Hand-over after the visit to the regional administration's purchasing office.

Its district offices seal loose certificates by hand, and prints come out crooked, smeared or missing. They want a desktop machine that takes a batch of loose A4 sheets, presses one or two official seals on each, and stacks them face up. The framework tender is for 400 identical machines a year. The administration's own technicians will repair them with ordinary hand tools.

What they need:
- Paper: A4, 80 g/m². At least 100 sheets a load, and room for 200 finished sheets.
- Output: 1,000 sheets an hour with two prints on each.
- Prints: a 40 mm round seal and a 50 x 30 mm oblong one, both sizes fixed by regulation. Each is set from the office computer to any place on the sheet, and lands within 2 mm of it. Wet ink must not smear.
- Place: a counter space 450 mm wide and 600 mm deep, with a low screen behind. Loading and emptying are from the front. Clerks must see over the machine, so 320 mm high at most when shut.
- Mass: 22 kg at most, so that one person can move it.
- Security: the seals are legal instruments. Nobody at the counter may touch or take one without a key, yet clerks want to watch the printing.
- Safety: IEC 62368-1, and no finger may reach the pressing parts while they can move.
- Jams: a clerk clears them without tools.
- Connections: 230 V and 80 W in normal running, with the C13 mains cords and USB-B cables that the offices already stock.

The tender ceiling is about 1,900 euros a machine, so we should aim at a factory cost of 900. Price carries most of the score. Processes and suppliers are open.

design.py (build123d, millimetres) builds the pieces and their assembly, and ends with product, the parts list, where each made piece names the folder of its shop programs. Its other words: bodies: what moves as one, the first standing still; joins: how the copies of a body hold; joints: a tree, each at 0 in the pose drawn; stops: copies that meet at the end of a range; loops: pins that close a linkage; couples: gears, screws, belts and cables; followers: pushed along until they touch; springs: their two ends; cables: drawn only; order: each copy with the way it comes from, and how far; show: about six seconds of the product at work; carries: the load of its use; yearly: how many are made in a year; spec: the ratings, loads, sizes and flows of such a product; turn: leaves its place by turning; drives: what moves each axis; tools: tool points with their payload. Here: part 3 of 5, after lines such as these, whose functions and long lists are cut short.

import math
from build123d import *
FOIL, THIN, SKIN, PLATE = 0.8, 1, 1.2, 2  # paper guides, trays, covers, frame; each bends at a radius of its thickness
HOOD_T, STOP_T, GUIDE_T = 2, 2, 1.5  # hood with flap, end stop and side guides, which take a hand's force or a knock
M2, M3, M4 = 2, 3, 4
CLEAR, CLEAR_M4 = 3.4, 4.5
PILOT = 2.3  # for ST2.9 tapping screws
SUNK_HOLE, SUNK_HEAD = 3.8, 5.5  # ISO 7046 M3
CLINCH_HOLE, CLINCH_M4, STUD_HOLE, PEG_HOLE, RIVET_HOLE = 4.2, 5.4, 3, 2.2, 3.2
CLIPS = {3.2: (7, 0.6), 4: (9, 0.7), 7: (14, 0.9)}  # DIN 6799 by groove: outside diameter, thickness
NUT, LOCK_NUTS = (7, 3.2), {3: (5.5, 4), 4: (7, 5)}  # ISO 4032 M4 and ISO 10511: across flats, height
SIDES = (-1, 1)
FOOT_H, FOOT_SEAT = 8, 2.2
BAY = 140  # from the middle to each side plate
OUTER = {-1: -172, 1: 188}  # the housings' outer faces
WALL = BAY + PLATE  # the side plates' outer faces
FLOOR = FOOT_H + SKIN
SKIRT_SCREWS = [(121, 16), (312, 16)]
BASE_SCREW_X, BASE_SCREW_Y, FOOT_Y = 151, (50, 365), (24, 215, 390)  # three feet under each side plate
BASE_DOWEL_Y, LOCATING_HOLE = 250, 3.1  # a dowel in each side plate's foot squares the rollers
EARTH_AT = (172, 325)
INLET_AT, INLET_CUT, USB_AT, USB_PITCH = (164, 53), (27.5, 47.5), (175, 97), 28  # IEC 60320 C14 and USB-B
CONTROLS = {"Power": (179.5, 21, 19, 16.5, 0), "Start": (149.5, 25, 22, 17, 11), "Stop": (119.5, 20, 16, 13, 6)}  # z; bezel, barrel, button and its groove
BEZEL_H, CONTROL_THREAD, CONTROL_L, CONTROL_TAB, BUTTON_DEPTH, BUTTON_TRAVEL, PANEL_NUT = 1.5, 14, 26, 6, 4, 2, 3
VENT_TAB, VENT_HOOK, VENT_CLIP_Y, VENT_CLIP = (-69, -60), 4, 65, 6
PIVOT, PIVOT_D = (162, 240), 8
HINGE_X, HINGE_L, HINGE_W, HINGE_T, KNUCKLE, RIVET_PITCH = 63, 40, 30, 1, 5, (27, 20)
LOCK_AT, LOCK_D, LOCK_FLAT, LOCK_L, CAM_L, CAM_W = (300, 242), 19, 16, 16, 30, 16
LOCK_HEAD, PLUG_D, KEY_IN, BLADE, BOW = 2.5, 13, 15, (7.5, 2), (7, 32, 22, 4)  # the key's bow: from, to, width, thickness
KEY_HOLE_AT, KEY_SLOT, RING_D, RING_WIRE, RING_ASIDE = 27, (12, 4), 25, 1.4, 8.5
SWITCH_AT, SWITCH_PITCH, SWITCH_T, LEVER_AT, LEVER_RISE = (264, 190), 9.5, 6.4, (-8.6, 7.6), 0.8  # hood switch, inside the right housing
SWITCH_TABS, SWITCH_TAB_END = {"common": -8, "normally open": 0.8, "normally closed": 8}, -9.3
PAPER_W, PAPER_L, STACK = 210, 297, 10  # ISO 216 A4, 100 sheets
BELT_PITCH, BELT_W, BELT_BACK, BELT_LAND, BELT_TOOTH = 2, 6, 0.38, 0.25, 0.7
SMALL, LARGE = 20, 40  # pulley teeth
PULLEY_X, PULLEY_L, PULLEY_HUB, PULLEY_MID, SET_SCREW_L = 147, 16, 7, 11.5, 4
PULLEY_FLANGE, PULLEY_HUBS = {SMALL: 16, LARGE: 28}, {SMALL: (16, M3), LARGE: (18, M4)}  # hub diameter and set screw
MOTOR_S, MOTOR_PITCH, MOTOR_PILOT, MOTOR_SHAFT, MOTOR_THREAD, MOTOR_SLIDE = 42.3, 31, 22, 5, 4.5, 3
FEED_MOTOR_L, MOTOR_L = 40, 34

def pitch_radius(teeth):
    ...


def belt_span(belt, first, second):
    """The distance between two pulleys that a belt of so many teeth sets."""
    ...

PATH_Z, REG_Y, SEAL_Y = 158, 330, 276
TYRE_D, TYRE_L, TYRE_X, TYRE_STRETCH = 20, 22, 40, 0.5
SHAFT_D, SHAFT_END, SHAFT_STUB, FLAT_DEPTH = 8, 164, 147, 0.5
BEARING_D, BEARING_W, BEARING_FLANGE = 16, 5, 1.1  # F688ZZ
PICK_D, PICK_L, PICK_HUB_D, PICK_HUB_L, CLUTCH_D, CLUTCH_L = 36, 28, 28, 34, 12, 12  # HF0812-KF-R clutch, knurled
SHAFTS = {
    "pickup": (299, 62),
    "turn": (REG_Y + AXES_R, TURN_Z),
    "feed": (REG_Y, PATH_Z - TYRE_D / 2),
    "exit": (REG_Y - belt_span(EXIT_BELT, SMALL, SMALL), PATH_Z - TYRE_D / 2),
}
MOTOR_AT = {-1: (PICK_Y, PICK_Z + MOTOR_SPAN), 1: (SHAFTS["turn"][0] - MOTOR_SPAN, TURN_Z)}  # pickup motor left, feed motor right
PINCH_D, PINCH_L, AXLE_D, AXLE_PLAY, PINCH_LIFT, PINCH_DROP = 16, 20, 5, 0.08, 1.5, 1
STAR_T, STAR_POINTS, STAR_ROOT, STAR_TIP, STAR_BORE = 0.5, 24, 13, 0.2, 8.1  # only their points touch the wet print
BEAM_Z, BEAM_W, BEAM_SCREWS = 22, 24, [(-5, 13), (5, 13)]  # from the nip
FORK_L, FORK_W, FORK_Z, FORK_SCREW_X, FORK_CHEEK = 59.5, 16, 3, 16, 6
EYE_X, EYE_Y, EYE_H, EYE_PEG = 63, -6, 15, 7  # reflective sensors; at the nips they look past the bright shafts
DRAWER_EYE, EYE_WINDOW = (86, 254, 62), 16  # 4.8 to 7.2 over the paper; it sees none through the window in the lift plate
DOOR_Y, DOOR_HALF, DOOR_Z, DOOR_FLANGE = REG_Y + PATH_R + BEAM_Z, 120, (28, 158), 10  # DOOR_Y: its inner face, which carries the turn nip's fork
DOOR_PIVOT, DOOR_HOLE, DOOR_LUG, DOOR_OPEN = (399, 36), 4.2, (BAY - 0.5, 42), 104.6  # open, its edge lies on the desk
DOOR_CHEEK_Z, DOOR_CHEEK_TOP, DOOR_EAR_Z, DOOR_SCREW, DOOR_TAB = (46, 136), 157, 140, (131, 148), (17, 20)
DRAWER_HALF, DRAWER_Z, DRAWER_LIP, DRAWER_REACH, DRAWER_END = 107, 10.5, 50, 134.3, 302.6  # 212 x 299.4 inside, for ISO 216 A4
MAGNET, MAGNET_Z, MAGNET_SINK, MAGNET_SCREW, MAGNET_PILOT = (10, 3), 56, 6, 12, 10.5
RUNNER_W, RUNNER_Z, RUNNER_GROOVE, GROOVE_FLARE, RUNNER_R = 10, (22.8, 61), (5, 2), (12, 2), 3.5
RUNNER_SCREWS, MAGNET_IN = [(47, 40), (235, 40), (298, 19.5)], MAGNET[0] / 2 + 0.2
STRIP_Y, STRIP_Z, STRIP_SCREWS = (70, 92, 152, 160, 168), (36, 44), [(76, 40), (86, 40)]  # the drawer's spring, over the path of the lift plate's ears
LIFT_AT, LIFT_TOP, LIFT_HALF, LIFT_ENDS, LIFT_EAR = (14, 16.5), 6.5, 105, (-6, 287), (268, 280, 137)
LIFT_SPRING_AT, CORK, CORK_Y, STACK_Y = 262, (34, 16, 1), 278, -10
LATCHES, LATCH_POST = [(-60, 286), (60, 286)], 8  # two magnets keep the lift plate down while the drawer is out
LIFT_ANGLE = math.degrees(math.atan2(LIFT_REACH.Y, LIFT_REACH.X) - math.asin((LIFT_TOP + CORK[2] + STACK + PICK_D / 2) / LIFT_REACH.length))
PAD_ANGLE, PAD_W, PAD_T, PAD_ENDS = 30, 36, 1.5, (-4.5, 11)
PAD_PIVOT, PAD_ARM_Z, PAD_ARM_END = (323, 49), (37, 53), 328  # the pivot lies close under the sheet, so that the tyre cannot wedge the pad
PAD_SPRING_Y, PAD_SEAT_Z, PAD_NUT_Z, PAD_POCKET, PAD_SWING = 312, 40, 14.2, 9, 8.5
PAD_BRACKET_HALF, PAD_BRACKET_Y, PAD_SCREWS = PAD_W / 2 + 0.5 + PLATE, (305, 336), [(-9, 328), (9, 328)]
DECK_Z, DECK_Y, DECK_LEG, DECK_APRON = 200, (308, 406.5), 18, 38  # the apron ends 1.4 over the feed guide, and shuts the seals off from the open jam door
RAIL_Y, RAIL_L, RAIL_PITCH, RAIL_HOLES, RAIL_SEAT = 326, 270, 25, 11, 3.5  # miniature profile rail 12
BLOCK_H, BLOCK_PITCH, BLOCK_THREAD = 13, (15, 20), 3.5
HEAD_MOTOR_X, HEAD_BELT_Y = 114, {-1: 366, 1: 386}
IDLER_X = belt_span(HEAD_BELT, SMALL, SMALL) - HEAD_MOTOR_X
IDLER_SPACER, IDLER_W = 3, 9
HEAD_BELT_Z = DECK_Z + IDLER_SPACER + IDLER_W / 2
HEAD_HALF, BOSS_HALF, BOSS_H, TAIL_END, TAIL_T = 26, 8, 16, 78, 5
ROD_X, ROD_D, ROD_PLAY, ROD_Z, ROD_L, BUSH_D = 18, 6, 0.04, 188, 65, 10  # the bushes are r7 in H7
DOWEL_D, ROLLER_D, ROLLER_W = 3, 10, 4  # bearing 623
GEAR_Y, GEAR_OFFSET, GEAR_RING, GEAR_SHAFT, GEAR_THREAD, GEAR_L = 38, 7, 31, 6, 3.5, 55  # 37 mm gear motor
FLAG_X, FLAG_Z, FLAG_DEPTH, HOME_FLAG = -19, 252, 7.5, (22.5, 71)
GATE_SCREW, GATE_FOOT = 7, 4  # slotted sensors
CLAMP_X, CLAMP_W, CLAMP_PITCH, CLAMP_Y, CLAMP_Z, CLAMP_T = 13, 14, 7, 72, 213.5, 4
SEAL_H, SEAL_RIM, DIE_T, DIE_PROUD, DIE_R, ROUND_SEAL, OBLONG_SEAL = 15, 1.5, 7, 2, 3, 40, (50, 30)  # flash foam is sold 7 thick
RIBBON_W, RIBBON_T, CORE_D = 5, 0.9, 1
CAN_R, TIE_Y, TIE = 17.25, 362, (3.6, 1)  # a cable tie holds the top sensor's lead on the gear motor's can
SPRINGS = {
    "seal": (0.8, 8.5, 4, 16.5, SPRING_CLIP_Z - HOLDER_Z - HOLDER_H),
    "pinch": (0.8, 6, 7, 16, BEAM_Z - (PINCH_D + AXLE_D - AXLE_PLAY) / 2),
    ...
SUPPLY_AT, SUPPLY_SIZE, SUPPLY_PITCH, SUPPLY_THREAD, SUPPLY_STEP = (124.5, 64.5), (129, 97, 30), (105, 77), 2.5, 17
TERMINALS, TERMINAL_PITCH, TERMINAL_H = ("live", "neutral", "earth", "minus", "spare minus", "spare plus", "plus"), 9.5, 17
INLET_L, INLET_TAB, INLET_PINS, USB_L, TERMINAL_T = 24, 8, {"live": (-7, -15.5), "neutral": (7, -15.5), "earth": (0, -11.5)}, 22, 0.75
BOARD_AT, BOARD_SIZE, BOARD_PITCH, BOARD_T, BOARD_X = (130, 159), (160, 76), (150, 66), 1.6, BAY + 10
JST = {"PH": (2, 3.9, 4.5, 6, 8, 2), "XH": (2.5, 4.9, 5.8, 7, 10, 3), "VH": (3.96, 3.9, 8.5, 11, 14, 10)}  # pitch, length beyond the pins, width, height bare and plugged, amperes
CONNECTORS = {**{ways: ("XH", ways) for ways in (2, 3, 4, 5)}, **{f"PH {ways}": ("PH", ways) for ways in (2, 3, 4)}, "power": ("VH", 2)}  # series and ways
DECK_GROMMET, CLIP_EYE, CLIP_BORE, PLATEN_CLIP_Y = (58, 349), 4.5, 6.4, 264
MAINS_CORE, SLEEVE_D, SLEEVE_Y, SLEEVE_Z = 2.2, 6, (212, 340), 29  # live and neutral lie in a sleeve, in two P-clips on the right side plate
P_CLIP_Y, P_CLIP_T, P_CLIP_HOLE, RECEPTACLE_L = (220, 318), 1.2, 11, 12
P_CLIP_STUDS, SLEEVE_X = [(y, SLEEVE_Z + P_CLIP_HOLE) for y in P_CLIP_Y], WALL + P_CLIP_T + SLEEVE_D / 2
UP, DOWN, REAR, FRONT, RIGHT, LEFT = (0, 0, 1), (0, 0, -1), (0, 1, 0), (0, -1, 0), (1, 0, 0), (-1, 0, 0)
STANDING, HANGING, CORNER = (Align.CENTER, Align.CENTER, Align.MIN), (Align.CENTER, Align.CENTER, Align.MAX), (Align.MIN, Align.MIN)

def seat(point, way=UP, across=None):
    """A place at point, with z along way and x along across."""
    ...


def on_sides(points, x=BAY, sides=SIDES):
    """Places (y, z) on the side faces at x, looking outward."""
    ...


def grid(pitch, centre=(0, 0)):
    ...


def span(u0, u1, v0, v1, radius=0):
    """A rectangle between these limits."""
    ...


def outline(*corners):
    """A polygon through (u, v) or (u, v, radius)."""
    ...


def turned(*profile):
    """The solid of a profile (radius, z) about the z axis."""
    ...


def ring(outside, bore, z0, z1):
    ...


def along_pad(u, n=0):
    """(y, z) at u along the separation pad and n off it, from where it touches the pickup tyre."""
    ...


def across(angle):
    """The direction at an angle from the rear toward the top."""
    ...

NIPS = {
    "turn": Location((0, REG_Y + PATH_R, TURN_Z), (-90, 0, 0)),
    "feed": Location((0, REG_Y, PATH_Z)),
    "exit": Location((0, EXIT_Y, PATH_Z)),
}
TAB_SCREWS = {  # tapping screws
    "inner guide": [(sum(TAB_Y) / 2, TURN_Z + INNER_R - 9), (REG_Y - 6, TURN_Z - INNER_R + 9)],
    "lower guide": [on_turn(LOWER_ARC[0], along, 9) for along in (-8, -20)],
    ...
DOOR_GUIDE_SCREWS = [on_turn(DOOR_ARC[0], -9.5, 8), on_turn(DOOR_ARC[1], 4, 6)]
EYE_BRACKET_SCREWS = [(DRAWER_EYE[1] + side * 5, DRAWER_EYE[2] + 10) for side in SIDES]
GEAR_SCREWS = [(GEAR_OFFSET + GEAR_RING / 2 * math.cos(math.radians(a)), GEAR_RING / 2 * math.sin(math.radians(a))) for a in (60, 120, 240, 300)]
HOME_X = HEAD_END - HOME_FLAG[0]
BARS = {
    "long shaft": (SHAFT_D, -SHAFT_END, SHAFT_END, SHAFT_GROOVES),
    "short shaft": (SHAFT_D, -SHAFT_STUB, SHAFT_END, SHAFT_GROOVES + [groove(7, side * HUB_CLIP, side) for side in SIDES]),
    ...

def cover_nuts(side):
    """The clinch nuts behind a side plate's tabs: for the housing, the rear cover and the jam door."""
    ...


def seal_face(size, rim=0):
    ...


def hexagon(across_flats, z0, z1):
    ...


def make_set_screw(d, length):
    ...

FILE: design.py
def make_pin(d, length):
    """A dowel pin or a clinch stud."""
    with BuildPart() as pin:
        Cylinder(d / 2, length, align=STANDING)
        chamfer(pin.edges().filter_by(GeomType.CIRCLE), 0.1 * d)
    return pin.part


def make_e_clip(size):
    """Open toward +x."""
    outside, thick = CLIPS[size]
    with BuildPart() as clip:
        with BuildSketch():
            Circle(outside / 2)
            Circle(size / 2, mode=Mode.SUBTRACT)
            add(span(0, outside, -0.42 * size, 0.42 * size), mode=Mode.SUBTRACT)
        extrude(amount=thick)
    return clip.part


def make_rivet():
    grip = HOOD_T + HINGE_T
    with BuildPart() as rivet:
        with BuildSketch(Plane.XZ):
            with BuildLine():
                RadiusArc((0, 1.8), (2.6, 0), 2.8)
                Polyline((2.6, 0), (1.5, 0), (1.5, -grip), (2.6, -grip))
                RadiusArc((2.6, -grip), (0, -grip - 1.8), 2.8)
                Line((0, -grip - 1.8), (0, 1.8))
            make_face()
        revolve(axis=Axis.Z)
    return rivet.part


def make_magnet():
    """A countersunk ring; its face lies on z = 0."""
    r, low = MAGNET[0] / 2, -MAGNET[1]
    return turned((MAGNET_SINK / 2, 0), (r, 0), (r, low), (CLEAR / 2, low), (CLEAR / 2, (CLEAR - MAGNET_SINK) / 2))


def make_buffer():
    return turned((0, 0), (5, 0), (4.2, -3), (0, -3))


def make_foot():
    return turned((1.65, 0), (7.5, 0), (6.25, -FOOT_H, 0.9), (3.4, -FOOT_H), (3.4, -FOOT_SEAT), (1.65, -FOOT_SEAT))


def make_grommet(hole, wall, panel=PLATE):
    """Push-in type: a flange on one side, a tapered bead on the other."""
    bore, seat_r = hole / 2 - wall, hole / 2
    rim, bead = seat_r + 0.75 * wall, seat_r + 0.4 * wall
    return turned((bore, wall), (rim, wall, wall / 2), (rim, 0), (seat_r, 0), (seat_r, -panel), (bead, -panel), (seat_r - 0.2 * wall, -panel - wall), (bore, -panel - wall))


def make_cable_clip():
    """Self-adhesive; the cable runs along x."""
    with BuildPart() as clip:
        Box(12, 12, 1.2, align=STANDING)
        with BuildSketch(Plane.YZ):
            with Locations((0, CLIP_EYE)):
                Circle(CLIP_BORE / 2 + 1)
                Circle(CLIP_BORE / 2, mode=Mode.SUBTRACT)
            add(span(-1, 1, CLIP_EYE, 2 * CLIP_EYE), mode=Mode.SUBTRACT)
        extrude(amount=3, both=True)
    return clip.part


def make_p_clip():
    """Drawn shut on z = 0; the cable runs along y, and the stud stands toward +x."""
    centre, end = SLEEVE_D / 2 + P_CLIP_T, P_CLIP_HOLE + 5
    with BuildPart() as clip:
        with BuildSketch(Plane.XZ):
            add(span(0, end, 0, 2 * P_CLIP_T))
            with Locations((0, centre)):
                Circle(centre)
                Circle(SLEEVE_D / 2, mode=Mode.SUBTRACT)
        extrude(amount=5, both=True)
        fillet(clip.edges().filter_by(Axis.Z).group_by(Axis.X)[-1], 4)
        with Locations((P_CLIP_HOLE, 0)):
            Hole(2.2)
    return clip.part


def make_sleeve():
    return ring(SLEEVE_D, SLEEVE_D - 1, 0, SLEEVE_Y[1] - SLEEVE_Y[0])


def make_cable_tie():
    """Drawn tight about z, round a gear motor's can and the lead that lies toward +y."""
    width, thick = TIE
    with BuildSketch() as bundle:
        with BuildLine():
            CenterArc((0, 0), CAN_R, 0, 360)
            CenterArc((0, CAN_R + CORE_D / 2 + 0.05), CORE_D / 2 + 0.05, 0, 360)
        make_hull()
    with BuildPart() as tie:
        with BuildSketch():
            add(bundle.sketch)
            offset(amount=thick)
            with Locations((CAN_R + 2, 0)):
                Rectangle(4, 5)  # its head
            add(bundle.sketch, mode=Mode.SUBTRACT)
        extrude(amount=width / 2, both=True)
    return tie.part


def make_bearing_outer():
    """F688ZZ with its shields; the flange stands on z = 0."""
    top, low, r = BEARING_FLANGE, BEARING_FLANGE - BEARING_W, BEARING_D / 2
    return turned((5.1, top - 0.3), (7.1, top - 0.3), (7.1, top), (r + 1, top), (r + 1, 0), (r, 0), (r, low + 0.2), (r - 0.2, low), (7.1, low), (7.1, low + 0.3), (5.1, low + 0.3))


def make_bearing_inner():
    return ring(10.1, SHAFT_D, BEARING_FLANGE - BEARING_W, BEARING_FLANGE)


def make_roller_outer():
    return ring(ROLLER_D, 5.3, 0, ROLLER_W)


def make_roller_inner():
    return ring(5.2, DOWEL_D, 0, ROLLER_W)


def make_clutch():
    return ring(CLUTCH_D, SHAFT_D + 0.08, 0, CLUTCH_L)


def make_rod_bush():
    return ring(BUSH_D, ROD_D, 0, BOSS_H)


def make_spacer():
    return ring(5, 3.2, 0, IDLER_SPACER)


# ================================================================ bought drives
def motor_block(z0, z1):
    with BuildPart() as block:
        with Locations((0, 0, z0)):
            Box(MOTOR_S, MOTOR_S, z1 - z0, align=STANDING)
        chamfer(block.edges().filter_by(Axis.Z), 4.5)
    return block.part


def make_stepper(length):
    """NEMA 17: the flange lies on z = 0, the leads leave toward -y."""
    with BuildPart() as motor:
        add(motor_block(-length, 0))
        for z in (-8, 9 - length):  # the seams of its end caps
            add(ring(2 * MOTOR_S, MOTOR_S - 1, z - 0.2, z + 0.2), mode=Mode.SUBTRACT)
        Cylinder(MOTOR_PILOT / 2, 2, align=STANDING)
        Hole(MOTOR_SHAFT / 2 + 0.03, 7)
        with GridLocations(MOTOR_PITCH, MOTOR_PITCH, 2, 2):
            Hole(M3 / 2, MOTOR_THREAD)
    return motor.part


def d_shaft(d, start, end, flat):
    """A motor's shaft, with its flat toward +x."""
    with BuildPart() as shaft:
        add(ring(d, 0, start, end))
        chamfer(shaft.edges().sort_by(Axis.Z)[-1], 0.3)
        with BuildSketch(Plane.XZ):
            add(span(d / 2 - FLAT_DEPTH, d, end - flat, end))
        extrude(amount=d, both=True, mode=Mode.SUBTRACT)
    return shaft.part


def make_stepper_shaft():
    return d_shaft(MOTOR_SHAFT, -6.9, 24, 15)


def make_gear_motor():
    """The gearbox's face lies on z = 0, its middle toward +x."""
    with BuildPart() as motor:
        add(Pos(GEAR_OFFSET, 0) * turned((0, 0), (18.5, 0), (18.5, -24), (CAN_R, -24), (CAN_R, -GEAR_L, 2), (5, -GEAR_L), (5, -GEAR_L - 2.5), (0, -GEAR_L - 2.5)))
        Cylinder(6, 6, align=STANDING)
        Hole(GEAR_SHAFT / 2 + 0.03, 6)
        with Locations(*GEAR_SCREWS):
            Hole(M3 / 2, GEAR_THREAD)
        with Locations(*[(GEAR_OFFSET, side * 11, -GEAR_L) for side in SIDES]):
            Box(3, 0.5, 6, align=HANGING)  # terminals
    return motor.part


def make_gear_shaft():
    return d_shaft(GEAR_SHAFT, -5.9, 21, 12)


def toothed_wheel(teeth, z0, z1):
    """GT2 teeth between two flanges; one groove faces +x."""
    tips, flange_d = pitch_radius(teeth) - BELT_LAND, PULLEY_FLANGE[teeth]
    with BuildPart() as wheel:
        with BuildSketch(Plane.XY.offset(z0 + 1)):
            Circle(tips)
            with PolarLocations(tips, teeth):
                add(outline((0.3, 0.72), (-0.75, 0.45), (-0.75, -0.45), (0.3, -0.72)), mode=Mode.SUBTRACT)
        extrude(amount=z1 - z0 - 2)
        add([ring(flange_d, 0, z0, z0 + 1), ring(flange_d, 0, z1 - 1, z1)])
    return wheel.part


def set_screw_seats(teeth, bore):
    """Where a pulley's two set screws bear: on the shaft's flat, and square to it."""
    return [seat((bore / 2 - FLAT_DEPTH, 0, PULLEY_HUB / 2), RIGHT), seat((0, bore / 2, PULLEY_HUB / 2), REAR)]


def make_pulley(teeth, bore):
    hub, screw = PULLEY_HUBS[teeth]
    with BuildPart() as pulley:
        Cylinder(hub / 2, PULLEY_HUB, align=STANDING)
        add(toothed_wheel(teeth, PULLEY_HUB, PULLEY_L))
        Hole(bore / 2)
        with Locations(*set_screw_seats(teeth, bore)):
            Cylinder(screw / 2, hub, align=STANDING, mode=Mode.SUBTRACT)
    return pulley.part


def make_pulley_screws(teeth, bore):
    with BuildPart() as screws:
        for place in set_screw_seats(teeth, bore):
            add(place * Pos(0, 0, SET_SCREW_L) * make_set_screw(PULLEY_HUBS[teeth][1], SET_SCREW_L))
    return screws.part


def make_idler():
    with BuildPart() as idler:
        add(toothed_wheel(SMALL, 0, IDLER_W))
        Hole(3.05)
    return idler.part


def make_idler_race():
    return ring(6, M3 + 0.05, 0, IDLER_W + 0.2)


def make_belt(teeth, first, second):
    """An endless GT2 belt; the first pulley's axis is z, the second lies toward +x."""
    centres, r1, r2 = belt_span(teeth, first, second), pitch_radius(first), pitch_radius(second)
    lean = math.acos((r1 - r2) / centres)
    wrap, run = r1 * (math.pi - lean), centres * math.sin(lean)

    def point(s, h):
        """At s along the pitch line from behind the first pulley, and h outside it."""
        if s > teeth * BELT_PITCH / 2 or s < 0:
            x, y = point(-s % (teeth * BELT_PITCH), h)
            return x, -y
        if s < wrap:
            return -(r1 + h) * math.cos(s / r1), (r1 + h) * math.sin(s / r1)
        if s < wrap + run:
            return (r1 + h) * math.cos(lean) + (s - wrap) * math.sin(lean), (r1 + h) * math.sin(lean) - (s - wrap) * math.cos(lean)
        angle = lean - (s - wrap - run) / r2
        return centres + (r2 + h) * math.cos(angle), (r2 + h) * math.sin(angle)

    tooth = ((-0.65, 0), (-0.35, BELT_TOOTH), (0.35, BELT_TOOTH), (0.65, 0))
    with BuildPart() as belt:
        with BuildSketch():
            with BuildLine():
                (x1, y1), (x2, y2) = point(wrap, BELT_BACK), point(wrap + run, BELT_BACK)
                Line((x1, y1), (x2, y2))
                ThreePointArc((x2, y2), (centres + r2 + BELT_BACK, 0), (x2, -y2))
                Line((x2, -y2), (x1, -y1))
                ThreePointArc((x1, -y1), (-r1 - BELT_BACK, 0), (x1, y1))
            make_face()
            add(outline(*[point(k * BELT_PITCH + u, -BELT_LAND - depth) for k in range(teeth) for u, depth in tooth]), mode=Mode.SUBTRACT)
        extrude(amount=BELT_W / 2, both=True)
    return belt.part


def make_belt_clamp():
    """Its origin is between its holes, on the face that meets the belt arm. Its teeth are"""
    grip, belt_top = BELT_BACK + BELT_LAND + BELT_TOOTH, HEAD_BELT_Z + BELT_W / 2 + 0.2 - CLAMP_Z
    with BuildPart() as clamp:
        with BuildSketch():
            add(span(-CLAMP_W / 2, CLAMP_W / 2, -3, 10, 1))
            with GridLocations(CLAMP_PITCH, 1, 2, 1):
                Circle(CLEAR / 2, mode=Mode.SUBTRACT)
        extrude(amount=CLAMP_T)
        with BuildSketch():
            add(span(-CLAMP_W, CLAMP_W, -belt_top, 11))
        extrude(amount=grip, mode=Mode.SUBTRACT)
    return clamp.part


def rail_section(play):
    side = [(6 + play, -play), (6 + play, 3.6), (5 + play, 4.6), (5 + play, 5.4), (6 + play, 6.4), (6 + play, 8 + play)]
    return outline(*side, *[(-y, z) for y, z in side[::-1]])


def make_rail():
    with BuildPart() as rail:
        with BuildSketch(Plane.YZ):
            add(rail_section(0))
        extrude(amount=RAIL_L / 2, both=True)
        with Locations((0, 0, 8)), GridLocations(RAIL_PITCH, 1, RAIL_HOLES, 1):
            CounterBoreHole(1.75, 3, 8 - RAIL_SEAT)
    return rail.part

def make_rail_block():
    with BuildPart() as block:
        with Locations((0, 0, 3)):
            Box(21.7, 27, BLOCK_H - 3, align=STANDING)
            Box(34.7, 26, BLOCK_H - 3.5, align=STANDING)  # end caps
        with BuildSketch(Plane.YZ):
            add(rail_section(0.05))
        extrude(amount=20, both=True, mode=Mode.SUBTRACT)
        with Locations((0, 0, BLOCK_H)), GridLocations(*BLOCK_PITCH, 2, 2):
            Hole(M3 / 2, BLOCK_THREAD)
    return block.part


def make_die(size):
    """Flash foam, which holds its own ink; any stamp maker exposes it with the customer's seal."""
    with BuildPart() as die:
        with BuildSketch(Plane.XY.offset(-SEAL_H)):
            add(seal_face(size))
        extrude(amount=DIE_T)
    return die.part


# ================================================================ bought electrics
def make_gate():
    """Slotted optical sensor."""
    with BuildPart() as gate:
        Box(6, 13.4, 12, align=STANDING)
        with Locations((0, 0, GATE_FOOT)):
            Box(6, 5, 12, align=STANDING, mode=Mode.SUBTRACT)
        with BuildSketch():
            add(span(0, GATE_SCREW + 3, -3, 3, 1))
            with Locations((GATE_SCREW, 0)):
                Circle(1.6, mode=Mode.SUBTRACT)
        extrude(amount=2)
        Cylinder(1, 1.8, align=HANGING)
    return gate.part


def make_eye():
    """Reflective paper sensor."""
    with BuildPart() as eye:
        with BuildSketch():
            add(span(-5, EYE_PEG + 3, -4, 4, 1))
        extrude(amount=-EYE_H)
        Hole(PILOT / 2, 7)
        with Locations((EYE_PEG, 0)):
            Cylinder(1, THIN, align=STANDING)
    return eye.part


def make_switch():
    """Subminiature microswitch, lying on z = 0 with its lever toward +y."""
    with BuildPart() as case:
        with BuildSketch():
            add(span(-9.9, 9.9, -2.9, 7.3))
            with GridLocations(SWITCH_PITCH, 1, 2, 1):
                Circle(1.15, mode=Mode.SUBTRACT)
        extrude(amount=SWITCH_T)
        with Locations(*[(x, SWITCH_TAB_END + 3.2, SWITCH_T / 2) for x in SWITCH_TABS.values()]):
            Box(0.5, 6.4, 3.2)
        with Locations((*LEVER_AT, SWITCH_T / 2)):
            Cylinder(0.65, 3.8, mode=Mode.SUBTRACT)
    return case.part


def make_switch_lever():
    """Drawn pressed."""
    with BuildPart() as lever:
        with BuildSketch(Plane.XY.offset(SWITCH_T / 2)):
            with Locations(LEVER_AT):
                Circle(0.6)
                add(outline((0, 0), (16, LEVER_RISE - 0.3), (16, LEVER_RISE), (0, 0.3)))
        extrude(amount=1.8, both=True)
    return lever.part


def make_control(name):
    """The body of a panel switch; the panel's face lies on z = 0."""
    _, bezel, barrel, button, _ = CONTROLS[name]
    with BuildPart() as body:
        add(turned((button / 2 + 0.1, BEZEL_H), (bezel / 2 - 1, BEZEL_H), (bezel / 2, 0.6), (bezel / 2, 0), (barrel / 2, 0), (barrel / 2, -CONTROL_THREAD),
                   (barrel / 2 - 1.5, -CONTROL_THREAD), (barrel / 2 - 1.5, -CONTROL_L), (0, -CONTROL_L), (0, -BUTTON_DEPTH - BUTTON_TRAVEL), (button / 2 + 0.1, -BUTTON_DEPTH - BUTTON_TRAVEL)))
        with Locations(*[(0, side * 4, -CONTROL_L) for side in SIDES]):
            Box(2.8, 0.5, CONTROL_TAB, align=HANGING)
    return body.part


def make_button(name):
    d, inner = CONTROLS[name][3:]
    with BuildPart() as button:
        add(ring(d, 0, -BUTTON_DEPTH, BEZEL_H))
        chamfer(button.edges().sort_by(Axis.Z)[-1], 0.4)
        if inner:
            add(ring(inner + 1.6, inner, BEZEL_H - 0.4, BEZEL_H), mode=Mode.SUBTRACT)
    return button.part


def make_panel_nut(barrel, panel=SKIN):
    with BuildPart() as nut:
        add(hexagon(barrel + 3, -panel - PANEL_NUT, -panel))
        Hole(barrel / 2)
    return nut.part


def make_supply():
    """Its base lies on z = 0 and its terminals toward +x."""
    length, width, height = SUPPLY_SIZE
    with BuildPart() as supply:
        Box(length, width, 1.5, align=STANDING)
        with Locations((-SUPPLY_STEP / 2, 0)):
            Box(length - SUPPLY_STEP, width, height, align=STANDING)
        with Locations((length / 2 - SUPPLY_STEP / 2 - 1, 0)):
            Box(SUPPLY_STEP - 2, len(TERMINALS) * TERMINAL_PITCH, TERMINAL_H, align=STANDING)
            with GridLocations(1, TERMINAL_PITCH, 1, len(TERMINALS) + 1):
                Box(SUPPLY_STEP - 2, 1.5, height - 5, align=STANDING)
        with Locations((-SUPPLY_STEP / 2, 0, height)), GridLocations(8, 1, 12, 1):
            Box(3, width - 20, 2, mode=Mode.SUBTRACT)  # vents
        with GridLocations(*SUPPLY_PITCH, 2, 2):
            Hole(M3 / 2, SUPPLY_THREAD)
    return supply.part


def make_inlet():
    """IEC 60320 C14 with fuse drawer and switch."""
    width, height = INLET_CUT
    with BuildPart() as inlet:
        with BuildSketch():
            RectangleRounded(31, 51.5, 2)
        extrude(amount=3)
        with BuildSketch():
            RectangleRounded(width - 0.4, height - 0.4, 2.3)
        extrude(amount=-INLET_L)
        with BuildSketch(Plane.XY.offset(3)):
            add(outline((-12.3, -21.8), (12.3, -21.8), (12.3, -10.2), (7.3, -5.2), (-7.3, -5.2), (-12.3, -10.2)))
            with Locations(*INLET_PINS.values()):
                Rectangle(2, 4, mode=Mode.SUBTRACT)
        extrude(amount=-16.5, mode=Mode.SUBTRACT)
        with Locations((0, 0.3, 3), (0, 14, 3)):  # fuse drawer and rocker
            Box(20, 8, 2)
        with Locations(*[(x, y, -INLET_L) for x, y in INLET_PINS.values()]):
            Box(0.8, 4.8, INLET_TAB, align=HANGING)
        with BuildSketch(Plane.XZ):  # snaps
            add(outline((width / 2 - 0.5, -THIN - 0.1), (width / 2 + 0.6, -THIN - 0.1), (width / 2 - 0.5, -8)))
            mirror(about=Plane.YZ)
        extrude(amount=4, both=True)
    return inlet.part


def make_usb_socket():
    """USB-B on a lead."""
    with BuildPart() as socket:
        with BuildSketch():
            SlotCenterToCenter(USB_PITCH, 9)
        extrude(amount=-6)
        Box(16, 15, USB_L, align=HANGING)
        Box(8.5, 7.8, 9, align=HANGING, mode=Mode.SUBTRACT)
        with GridLocations(USB_PITCH, 1, 2, 1):
            Hole(M3 / 2, 6)
    return socket.part


def make_ring_terminal():
    """Its wire leaves toward +x."""
    with BuildPart() as terminal:
        with BuildSketch():
            Circle(4)
            add(span(0, 8, -1.5, 1.5))
            Circle(2.15, mode=Mode.SUBTRACT)
        extrude(amount=TERMINAL_T)
        with BuildSketch(Plane.YZ.offset(7)):
            with Locations((0, 2.15)):
                Circle(2.15)
        extrude(amount=10)
    return terminal.part


def make_receptacle():
    """Fully insulated, for a 4.8 x 0.8 tab whose tip lies on z = 0."""
    with BuildPart() as receptacle:
        with BuildSketch():
            RectangleRounded(3.8, 7.2, 1)
            Rectangle(0.8, 4.8, mode=Mode.SUBTRACT)
        extrude(amount=0.5 - INLET_TAB)
        Cylinder(2.5, RECEPTACLE_L, align=STANDING)
    return receptacle.part


def socket_size(kind):
    """JST PH, XH or VH: length, width, height with its plug, and height without."""
    series, ways = CONNECTORS[kind]
    pitch, ends, width, bare, plugged, _ = JST[series]
    return pitch * (ways - 1) + ends, width, plugged, bare


def make_socket(kind):
    length, width, height, bare = socket_size(kind)
    with BuildPart() as socket:
        Box(length, width, bare, align=STANDING)
        with Locations((0, 0, 2)):
            Box(length - 1.6, width - 1.6, height, align=STANDING, mode=Mode.SUBTRACT)
            with Locations((0, -width / 2)):
                Box(1.2, width, height, align=STANDING, mode=Mode.SUBTRACT)  # keyway
    return socket.part


def make_plug(kind):
    length, width, height, _ = socket_size(kind)
    with BuildPart() as plug:
        with Locations((0, 0, 2)):
            Box(length - 1.6, width - 1.6, height - 2, align=STANDING)
            with Locations((0, -width / 4)):
                Box(1, width / 2, height - 2, align=STANDING)  # key
    return plug.part


# ================================================================ bought fittings
def make_hinge_leaf(fixed):
    """Half a butt hinge about the x axis. The fixed leaf lies toward +y, and has the end knuckles and the pin."""
    way, r = (1 if fixed else -1), KNUCKLE / 2
    knuckles = [(-HINGE_L / 2, -8.1), (8.1, HINGE_L / 2)] if fixed else [(-8, 8)]
    with BuildPart() as leaf:
        with BuildSketch(Plane.XY.offset(-HOOD_T)):
            add(span(-HINGE_L / 2, HINGE_L / 2, way * (r + 0.3), way * HINGE_W / 2))
            for x0, x1 in knuckles:
                add(span(x0, x1, 0, way * HINGE_W / 2))
            with GridLocations(*RIVET_PITCH, 2, 2):
                Circle(RIVET_HOLE / 2, mode=Mode.SUBTRACT)
        extrude(amount=-HINGE_T)
        for x0, x1 in knuckles:
            add(Rot(0, 90, 0) * ring(KNUCKLE, 0, x0, x1))
        add(Rot(0, 90, 0) * ring(2.4 if fixed else 2.45, 0, -HINGE_L / 2, HINGE_L / 2), mode=Mode.ADD if fixed else Mode.SUBTRACT)
    return leaf.part


def make_vent_clip():
    """A square snap rivet; its head lies on z = 0."""
    half, grip = VENT_CLIP / 2 - 0.1, THIN + SKIN + 0.1
    with BuildPart() as clip:
        Box(VENT_CLIP + 3, VENT_CLIP + 3, 0.6, align=STANDING)
        with BuildSketch(Plane.XZ):
            add(outline((half, 0), (half, -grip), (half + 0.5, -grip - 0.4), (half - 0.5, -8), (half - 1, -8), (half - 1, 0)))
            mirror(about=Plane.YZ)
        extrude(amount=half, both=True)
    return clip.part


def make_lock_barrel():
    """The hood's face lies on z = 0; the flats face y."""
    with BuildPart() as barrel:
        with BuildSketch():
            Circle(LOCK_D / 2)
            Rectangle(LOCK_D, LOCK_FLAT, mode=Mode.INTERSECT)
        extrude(amount=-LOCK_L)
        add(turned((0, 0), (11.5, 0), (11.5, 1), (9, LOCK_HEAD, 3), (0, LOCK_HEAD)))
        Hole(PLUG_D / 2 + 0.05)
    return barrel.part


def make_lock_plug():
    with BuildPart() as plug:
        add(ring(PLUG_D, 0, -LOCK_L - 0.2, LOCK_HEAD))
        with Locations((0, 0, LOCK_HEAD)):
            Box(BLADE[0] + 0.2, BLADE[1] + 0.2, KEY_IN + LOCK_HEAD, align=HANGING, mode=Mode.SUBTRACT)
    return plug.part


def make_lock_cam():
    """With the screw that holds it on the plug."""
    with BuildPart() as cam:
        with BuildSketch(Plane.XY.offset(-LOCK_L - 0.2)):
            add(span(-CAM_W / 2, CAM_L, -CAM_W / 2, CAM_W / 2, 6))
        extrude(amount=-2)
        add(hexagon(8, -LOCK_L - 4.5, -LOCK_L - 2))
    return cam.part


def make_key_blade():
    """Its origin is where the hood's face lies when it is in the lock."""
    half = BLADE[0] / 2
    bits = [(half - 1.5 * (k % 2), -2 * k) for k in range(1, 7)]
    with BuildPart() as blade:
        with BuildSketch(Plane.XZ):
            add(outline((half + 1.2, BOW[0]), (half + 1.2, LOCK_HEAD), (half, LOCK_HEAD), (half, 0), *bits, (0, -KEY_IN), (-half, 3 - KEY_IN), (-half, LOCK_HEAD), (-half - 1.2, LOCK_HEAD), (-half - 1.2, BOW[0])))
        extrude(amount=BLADE[1] / 2, both=True)
        with Locations(*[(-1, side * BLADE[1] / 2, LOCK_HEAD) for side in SIDES]):
            Box(1.2, 0.8, 2 * KEY_IN, align=HANGING, mode=Mode.SUBTRACT)
    return blade.part


def make_key_bow():
    start, end, width, thick = BOW
    with BuildPart() as bow:
        with BuildSketch(Plane.XZ):
            add(outline((-width / 2, start, 1.5), (width / 2, start, 1.5), (width / 2, end, width / 2 - 0.5), (-width / 2, end, width / 2 - 0.5)))
        extrude(amount=thick / 2, both=True)
        fillet(bow.edges().group_by(Axis.Y)[0] + bow.edges().group_by(Axis.Y)[-1], 0.8)
        with BuildSketch(Plane.XZ):
            with Locations((0, KEY_HOLE_AT)):
                SlotOverall(*KEY_SLOT)
        extrude(amount=thick, both=True, mode=Mode.SUBTRACT)
    return bow.part


def make_key_ring():
    with BuildPart() as loop:
        Torus((RING_D - RING_WIRE) / 2, RING_WIRE / 2)
    return loop.part


def make_sheets(on_cork=False):
    """A stack of A4 along y."""
    with BuildPart() as stack:
        Box(PAPER_W, PAPER_L, STACK, align=(Align.CENTER, Align.MIN, Align.MIN))
        if on_cork:
            with Locations((0, PAPER_L, 0)):
                patch = (CORK[0], PAPER_L + STACK_Y - CORK_Y + CORK[1] / 2)
                Box(*patch, STACK + CORK[2], align=(Align.CENTER, Align.MAX, Align.MIN))
                Box(*patch, CORK[2], align=(Align.CENTER, Align.MAX, Align.MIN), mode=Mode.SUBTRACT)
    return stack.part


# ================================================================ where each copy sits, and how it gets there
PLACES, BODIES, ROLES = {}, {"frame": []}, {}
JOINS, JOINTS, STOPS, LOOPS, COUPLES, FOLLOWERS, COILS, DRIVES = ([] for _ in range(8))
HAND = {-1: "left", 1: "right"}
PULLEYS = {(SMALL, MOTOR_SHAFT): "Motor pulley", (SMALL, SHAFT_D): "Small pulley", (LARGE, SHAFT_D): "Large pulley"}
TAPPING, PAN, SUNK = "Tapping screw 2.9x6.5", "Screw M3x6", "Countersunk screw M3x6"


def copy(name, at=Location(), body="frame", role=None):
    """Adds a copy of a piece to a body, and gives its name."""
    PLACES.setdefault(name, []).append(at)
    label = ROLES[role] = f"{name}-{len(PLACES[name])}"
    BODIES.setdefault(body, []).append(label)
    return label


def xyz(vector):
    return [round(value, 4) + 0.0 for value in Vector(vector)]


def direction(at, local=UP):
    return xyz((at * Pos(*local)).position - at.position)


def put(copies, way=None, travel=30):
    step = {"put": [copies] if isinstance(copies, str) else list(copies)}
    return {**step, "from": xyz(way), "travel": travel} if way else step


def group(name, steps, *path):
    """Built aside, then brought in; the path leads from its place outward."""
    return [{"group": name, "steps": steps}, {"put": [f"@{name}"], "path": [xyz(move) for move in path]}]


def fasten(name, places, body="frame", local=UP, travel=12, pressed_in=None):
    """Copies that each come in along an axis of their own."""
    steps = {}
    for at in places:
        label = copy(name, at, body)
        steps.setdefault(tuple(direction(at, local)), []).append(label)
        if pressed_in:
            JOINS.append([label, pressed_in, "press"])
    return [put(labels, way, travel) for way, labels in steps.items()]


def clips(bar, at, body, grooves=slice(None), opening=0):
    """The E-clips in a bar's grooves."""
    steps = []
    for size, z0, z1 in BARS[bar][3][grooves]:
        steps += fasten(f"E-clip {size}", [at * Pos(0, 0, (z0 + z1 - CLIPS[size][1]) / 2) * Rot(0, 0, opening)], body, LEFT)
    return steps


def joint(name, kind, on, at, axis, limits=None, **words):
    """A joint that moves the body of the same name."""
    JOINTS.append({"name": name, "type": kind, "on": on, "moves": name, "at": xyz(at), "axis": xyz(axis), **({"range": list(limits)} if limits else {}), **words})


def stop(name, value, *between):
    STOPS.append({"joint": name, "at": value, "between": list(between)})


def spring(kind, at, foot, head):
    label = copy(f"{kind.capitalize()} spring", at, foot)
    COILS.append({"copy": label, "from": [foot, xyz(at.position)], "to": [head, xyz((at * Pos(0, 0, SPRINGS[kind][4])).position)]})
    return label


HALF_TOOTH = 180 / SMALL
SHAFT_ANGLE = {"pickup": 0, "turn": HALF_TOOTH, "feed": 0, "exit": 0}  # so that the teeth of all belts mesh
MOTOR_NAMES = {-1: "pickup", 1: "feed"}


def shaft_seat(name, x, side):
    return seat((side * x, *SHAFTS[name]), (side, 0, 0), across(SHAFT_ANGLE[name]))


def stepper(name, length, at, angle, thickness=PLATE):
    """A motor behind a plate, with its rotor turned by angle."""
    rotor = f"{name} rotor"
    joint(rotor, "hinge", "frame", at.position, direction(at))
    unit = [copy(f"Stepper {length}", at, role=f"{name} motor"), copy(f"Stepper {length} shaft", at * Rot(0, 0, angle), rotor, rotor)]
    return [put(unit, direction(at, DOWN), 40), *fasten(PAN, [at * Pos(*p, thickness) for p in grid((MOTOR_PITCH, MOTOR_PITCH))])]


def pulley(teeth, bore, at, body, role, local=UP):
    """Its set screws go in with threadlocker, which is no piece here"""
    name = PULLEYS[teeth, bore]
    return put([copy(name, at, body, role), copy(f"{name} screws", at, body)], direction(at, local))


def belt(name, at, follower, driver, wheels, way, role=None):
    """An endless belt cannot pass the flanges, so it goes onto the shafts together with its two wheels.
    follower and driver: (joint, role of its pulley)."""
    label = copy(name, at, role=role)
    COUPLES.append({"follows": follower[0], "drive": driver[0], "between": [ROLES[follower[1]], ROLES[driver[1]]], "belt": label})
    looped = {"put": [label], "in_place": "wound"}
    return group(f"{label} with wheels", [*wheels, looped], Vector(way) * 30)


def motor_seat(side):
    """Its leads leave toward the front."""
    return seat((side * BAY, *MOTOR_AT[side]), (side, 0, 0), (0, 0, -side))


def rotor_angle(side):
    return 90 + HALF_TOOTH * side


def bearing(name, side):
    at = shaft_seat(name, WALL, side)
    rings = [copy("Bearing outer", at), copy("Bearing inner", at, name, f"{name} {HAND[side]} bearing")]
    JOINS.append([rings[0], ROLES[f"{HAND[side]} plate"], "press"])
    return put(rings, (side, 0, 0))


def shaft_end(name, side):
    """The E-clip outside a bearing."""
    JOINS.append([ROLES[f"{name} {HAND[side]} bearing"], ROLES[f"{name} shaft"], "press"])  # a push fit, kept by the clip
    return clips("long shaft", shaft_seat(name, 0, 1), name, slice(side > 0, 1 + (side > 0)), -90 if name == "pickup" else 0)


def side_frame(side):
    """A side plate with its motor and runner; the right one has the supply and the drawer's sensor too."""
    out, inward = (side, 0, 0), (-side, 0, 0)
    plate = copy(f"{HAND[side].capitalize()} plate", role=f"{HAND[side]} plate")
    steps = [put(plate), *fasten("Clinch nut", cover_nuts(side), pressed_in=plate), *fasten("Pivot nut", [seat((side * BAY, *PIVOT), inward)], pressed_in=plate)]
    steps += fasten("Dowel 3x10", [Pos(side * BASE_SCREW_X, BASE_DOWEL_Y, FOOT_H - 2)], pressed_in=plate)
    if side > 0:
        steps += fasten("Stud M4x12", on_sides(P_CLIP_STUDS, sides=[1]), local=DOWN, travel=20, pressed_in=plate)
        steps += fasten("Standoff M3x10", on_sides(grid(BOARD_PITCH, BOARD_AT), sides=[1]), local=DOWN, pressed_in=plate)
        steps.append(put(copy("Power supply", Plane.YZ.location * Pos(*SUPPLY_AT, WALL)), out))
        steps += fasten("Countersunk screw M3x4", [seat((BAY, *p), LEFT) for p in grid(SUPPLY_PITCH, SUPPLY_AT)])
    steps += stepper(MOTOR_NAMES[side], FEED_MOTOR_L if side > 0 else MOTOR_L, motor_seat(side), rotor_angle(side))
    steps.append(put(copy(f"{HAND[side].capitalize()} runner", role=f"{HAND[side]} runner"), inward))
    steps += fasten("Tapping screw 2.9x9.5", on_sides(RUNNER_SCREWS, WALL, [side]))
    if side > 0:
        steps += [put(copy("Drawer spring"), LEFT), *fasten(TAPPING, [seat((BAY - RUNNER_W - THIN, *p), LEFT) for p in STRIP_SCREWS])]
        steps += group("drawer sensor", [put(copy("Eye bracket")), *eye(Pos(*DRAWER_EYE))], (-30, 0, 0))
        steps += fasten(TAPPING, on_sides(EYE_BRACKET_SCREWS, WALL, [1]))
    return steps + magnets("Magnet screw", [seat((side * (BAY - MAGNET_IN), SKIN, MAGNET_Z), FRONT)], role=f"{HAND[side]} catch")


def magnets(screw, places, body="frame", role=None):
    steps = [put([copy("Magnet", at, body, role) for at in places], direction(places[0]), 12)]
    return steps + fasten(screw, [at * Pos(0, 0, (SUNK_HEAD - MAGNET_SINK) / 2) for at in places], body, travel=15)


def eye(at):
    """A paper sensor under a sheet of 1 mm."""
    return [put(copy("Paper sensor", at), direction(at, DOWN), 20), *fasten(TAPPING, [at * Pos(0, 0, THIN)])]


def gate(at, body):
    return [put(copy("Slot sensor", at, body), direction(at), 15), *fasten(PAN, [at * Pos(GATE_SCREW, 0, 2)], body)]


def drawer():
    """Built aside and loaded; it slides in from the front with its lift plate down on the magnets."""
    tray, front = copy("Drawer", body="drawer"), copy("Drawer front", body="drawer")
    pivot = Location((0, *LIFT_AT), (LIFT_ANGLE, 0, 0))
    plate, cork = copy("Lift plate", pivot, "lift"), copy("Cork patch", pivot * Pos(0, CORK_Y, LIFT_TOP), "lift")
    stack = copy("Blank sheets", pivot * Pos(0, STACK_Y, LIFT_TOP), "lift")
    floor = Pos(0, LIFT_AT[0] + LIFT_SPRING_AT, DRAWER_Z + THIN)
    seats = [copy("Spring seat", floor, "drawer"), copy("Spring seat", pivot * Location((0, LIFT_SPRING_AT, LIFT_TOP - THIN), (180, 0, 0)), "lift")]
    rod_at, down = seat((0, *LIFT_AT), RIGHT, REAR), -round(LIFT_ANGLE + 0.1, 2)
    JOINS.extend([[front, tray, "weld"], [cork, plate, "glue"], [stack, plate, "rests"], [seats[0], tray, "glue"], [seats[1], plate, "glue"]])
    lift = group("lift plate", [put(plate), put(cork, UP), put(seats[1], direction(pivot, DOWN))], (0, 0, 80))
    lift[-1]["turn"] = {"at": xyz((pivot * Pos(0, LIFT_EAR[1] + 1, LIFT_TOP - THIN)).position), "axis": list(LEFT), "angle": 70}  # its ears are swung in under the hooks
    steps = [
        put(tray), put(front, FRONT), *fasten("Standoff M3x8", [Pos(*p, DRAWER_Z) for p in LATCHES], "drawer", DOWN, pressed_in=tray),
        *magnets(SUNK, [Pos(*p, DRAWER_Z + LATCH_POST + MAGNET[1]) for p in LATCHES], "drawer", "latch"),
        put(seats[0], UP), put(spring("lift", floor, "drawer", "lift"), UP, 50), *lift,
        put(copy("Lift rod", rod_at, "drawer"), RIGHT, 240), *clips("lift rod", rod_at, "drawer", opening=180),
        {"put": [stack], "path": [[0, 0, 25], [0, 10, 0], [0, 0, 40]]},
    ]
    joint("drawer", "slide", "frame", (0, 0, DRAWER_LIP), FRONT, (0, DRAWER_END + 4), comes_out=True)
    joint("lift", "hinge", "drawer", (0, *LIFT_AT), RIGHT, (down, 0))  # with this stack; empty, it rises 2 degrees more to the tyre
    stop("drawer", 0, front, ROLES["left catch"])
    stop("lift", 0, stack, ROLES["pickup tyre"])
    stop("lift", down, plate, ROLES["latch"])
    FOLLOWERS.append({"joint": "lift", "between": [plate, ROLES["left runner"]], "pushed": True})  # the ramps push it onto the magnets, the toes off them
    return group("drawer", steps, (0, -DRAWER_END - 10, 0))


def roller(name):
    """A driven shaft with its tyres; it goes into the left bearing first."""
    side = -1 if name == "pickup" else 1
    at, kind = shaft_seat(name, 0, side), "long shaft" if name in ("turn", "feed") else "short shaft"
    shaft = copy(kind.capitalize(), at, name, f"{name} shaft")
    joint(name, "hinge", "frame", at.position, RIGHT)
    steps = [put(shaft)]
    if name == "pickup":
        hub, tyre = copy("Pickup hub", at, "freewheel"), copy("Pickup tyre", at, "freewheel", "pickup tyre")
        clutch = copy("Roller clutch", at * Pos(0, 0, PICK_HUB_L / 2 - CLUTCH_L), "freewheel")
        JOINS.extend([[tyre, hub, "press"], [clutch, hub, "press"]])
        joint("freewheel", "hinge", name, at.position, RIGHT)  # free one way only: the clutch locks when the shaft drives
        steps += group("pickup wheel", [put(hub), put(tyre, LEFT, 40), put(clutch, LEFT)], (200, 0, 0))
        steps += clips(kind, at, name, slice(2, None))
    else:
        for side in SIDES:
            tyre = copy("Tyre", at * Pos(0, 0, side * TYRE_X), name, f"{name} {HAND[side]} tyre")
            JOINS.append([tyre, shaft, "press"])
            steps.append(put(tyre, (side, 0, 0), 150))
    return group(f"{name} roller", steps, (330, 0, 0)) + shaft_end(name, -1)


def cross_screws(*names, sides=SIDES):
    return fasten(TAPPING, on_sides([p for name in names for p in TAB_SCREWS[name]], WALL, sides))


def pinch_unit(name, carrier, body="frame"):
    """Two rollers on one axle, pressed on the tyres by one spring; their carrier shuts the spring in. After the seals they are star wheels."""
    nip, slider, stars = NIPS[name], f"{name} axle", name == "exit"
    at, way = nip * seat((0, 0, PINCH_D / 2), RIGHT, UP), direction(nip)
    fork, axle, kind = copy("Pinch fork", nip, body), copy("Pinch axle", at, slider), "star" if stars else "pinch"
    joint(slider, "slide", body, at.position, way, (0, PINCH_LIFT))
    stop(slider, PINCH_LIFT, axle, fork)
    steps = [put(fork), put(axle, RIGHT, 100)]
    for side in SIDES:
        wheel, tyre, middle = f"{name} {HAND[side]} pinch", ROLES[f"{name} {HAND[side]} tyre"], at * Pos(0, 0, side * TYRE_X)
        if stars:
            hub, tread = copy("Star hub", middle, wheel), copy("Star wheel", middle * Pos(0, 0, -STAR_T / 2), wheel)
            JOINS.append([tread, hub, "glue"])
            steps += group(wheel, [put(hub), put(tread, RIGHT, 15)], (side * 30, 0, 0))
        else:
            tread = copy("Pinch roller", middle, wheel)
            steps.append(put(tread, (side, 0, 0)))
        joint(wheel, "hinge", slider, middle.position, RIGHT)
        COUPLES.append({"follows": wheel, "drive": name, "between": [tread, tyre], "friction": True})
    stop(slider, 0, tread, tyre)
    return [
        *steps, *clips("pinch axle", at, slider), put(spring(kind, nip * Pos(0, 0, BEAM_Z - SPRINGS[kind][4]), slider, body), way), put(carrier, way, 60),
        *fasten("Tapping screw 2.9x9.5", [nip * Pos(side * FORK_SCREW_X, 0, BEAM_Z + THIN) for side in SIDES], body),
    ]


def level_nip(name):
    steps = pinch_unit(name, copy("Pinch beam", NIPS[name])) + eye(NIPS[name] * Pos(EYE_X, EYE_Y, BEAM_Z))
    return group(f"{name} pinch unit", steps, (0, 0, 130)) + cross_screws(f"{name} beam")


def jam_door():
    """With its two thumb screws undone it folds down, and lays the whole turn open."""
    name, rod_at = "jam door", seat((0, *DOOR_PIVOT), RIGHT, REAR)
    door, undone = copy("Jam door", body=name), {f"{HAND[side]} door screw": 3600 for side in SIDES}
    joint(name, "hinge", "frame", rod_at.position, LEFT, (0, DOOR_OPEN), after=undone)
    stop(name, 0, door, ROLES["left plate"])
    steps = [*pinch_unit("turn", door, name), put(copy("Outer guide", body=name), FRONT, 60), *fasten(TAPPING, on_sides(DOOR_GUIDE_SCREWS, DOOR_HALF), name)]
    steps = [*group(name, steps, (0, 80, 0)), put(copy("Door rod", rod_at), RIGHT, 300), *clips("door rod", rod_at, "frame")]
    for side, (screw, turns) in zip(SIDES, undone.items()):
        at = seat((side * DOOR_SCREW[0], DOOR_Y + THIN, DOOR_SCREW[1]), REAR)
        joint(screw, "screw", "frame", at.position, REAR, (0, turns), pitch=0.5, comes_out=True)
        steps += fasten("Thumb screw M3x6", [at], screw)
    return steps


EARTH_LUGS = [  # the inlet's lies lowest, under a nut of its own; then the supply's and the vent door's
    Location((*EARTH_AT, FLOOR + k * TERMINAL_T + (k > 0) * NUT[1]), (0, 0, angle)) for k, angle in enumerate((90, 250, 290))
]


def earthed(lugs, nut="Locking nut M4"):
    return [*[put(copy("Earth terminal", at), direction(at), 20) for at in lugs], *fasten(nut, [lugs[-1] * Pos(0, 0, TERMINAL_T)], travel=20)]


def floor_pan():
    """The base, with the separation pad on it; it goes onto the side plates' dowels."""
    base, bracket = copy("Base"), copy("Pad bracket")
    arm, pad = copy("Pad arm", Plane.YZ.location, "pad"), copy("Separation pad", Location((0, *along_pad(0)), (PAD_ANGLE, 0, 0)), "pad")
    pin_at, post = seat((0, *PAD_PIVOT), RIGHT, REAR), Pos(0, PAD_SPRING_Y, 0)
    stud, adjuster = Pos(*EARTH_AT, FOOT_H), copy("Screw M4x30", post * seat((0, 0, FOOT_H), DOWN))
    JOINS.append([pad, arm, "glue"])
    joint("pad", "hinge", "frame", pin_at.position, RIGHT, (0, PAD_SWING))
    stop("pad", 0, pad, ROLES["pickup tyre"])
    stop("pad", PAD_SWING, arm, adjuster)
    return group("base", [
        put(base),
        *fasten("Clinch nut", [seat((x - 2 * side * SKIN, *p), (-side, 0, 0)) for side, x in OUTER.items() for p in SKIRT_SCREWS], pressed_in=base),
        *fasten("Stud M4x12", [stud], local=DOWN, travel=20, pressed_in=base),
        *earthed(EARTH_LUGS[:1], "Nut M4"), *earthed(EARTH_LUGS[1:]),
        put(bracket, UP), *fasten(PAN, [seat((*p, FOOT_H), DOWN) for p in PAD_SCREWS]), put(adjuster, DOWN, 40),
        *fasten("Locking nut M4", [post * Pos(0, 0, PAD_NUT_Z)], travel=30),
        put(spring("pad", post * Pos(0, 0, PAD_NUT_Z + LOCK_NUTS[M4][1]), "frame", "pad"), UP),
        *group("pad", [put(arm), put(pad, UP)], (0, 0, 30)),
        put(copy("Pad pin", pin_at), RIGHT, 60), *clips("pad pin", pin_at, "frame"),
    ], (0, 0, -80)) + [
        *fasten(PAN, [seat((side * BASE_SCREW_X, y, FOOT_H), DOWN) for side in SIDES for y in BASE_SCREW_Y]),
        *fasten("Foot", [Pos(side * BASE_SCREW_X, y, FOOT_H) for side in SIDES for y in FOOT_Y], local=DOWN),
        *fasten("Screw M3x8", [seat((side * BASE_SCREW_X, y, FOOT_H - FOOT_SEAT), DOWN) for side in SIDES for y in FOOT_Y], travel=20),
    ]


def head_motor_seat(side):
    return Location((side * HEAD_MOTOR_X, HEAD_BELT_Y[side], DECK_Z - PLATE), (0, 0, 0 if side > 0 else 90))


def head_belt(side):
    """A head's motor, idler and belt, and its home sensor."""
    name, y = f"{HAND[side]} head", HEAD_BELT_Y[side]
    post, idler = Pos(-side * IDLER_X, y, DECK_Z), f"{HAND[side]} idler"
    steps = stepper(name, MOTOR_L, head_motor_seat(side), 0 if side > 0 else -90)
    steps += fasten("Spacer", [post])
    wheels = [
        pulley(SMALL, MOTOR_SHAFT, seat((side * HEAD_MOTOR_X, y, HEAD_BELT_Z + PULLEY_MID), DOWN, RIGHT), f"{name} rotor", f"{name} pulley", DOWN),
        put([copy("Idler race", post * Pos(0, 0, IDLER_SPACER)), copy("Idler", post * Pos(0, 0, IDLER_SPACER + 0.1), idler, idler)], UP),
    ]
    at = seat((side * HEAD_MOTOR_X, y, HEAD_BELT_Z), UP, (-side, 0, 0))
    steps += belt("Head belt", at, (idler, idler), (f"{name} rotor", f"{name} pulley"), wheels, UP, f"{name} belt")
    steps += fasten("Screw M3x20", [post * Pos(0, 0, IDLER_SPACER + IDLER_W + 0.2)], travel=25)
    steps += fasten("Locking nut M3", [post * seat((0, 0, -PLATE), DOWN)])
    joint(idler, "hinge", "frame", post.position, UP)
    steps += gate(seat((side * HOME_X, SEAL_Y + HOME_FLAG[1], DECK_Z), UP, (-side, 0, 0)), "frame")
    return steps + grommets([Pos(side * DECK_GROMMET[0], DECK_GROMMET[1], DECK_Z)], ROLES["bridge"])


def grommets(places, sheet, name="Grommet", body="frame"):
    steps = fasten(name, places, body)
    JOINS.extend([label, sheet, "snap"] for step in steps for label in step["put"])
    return steps
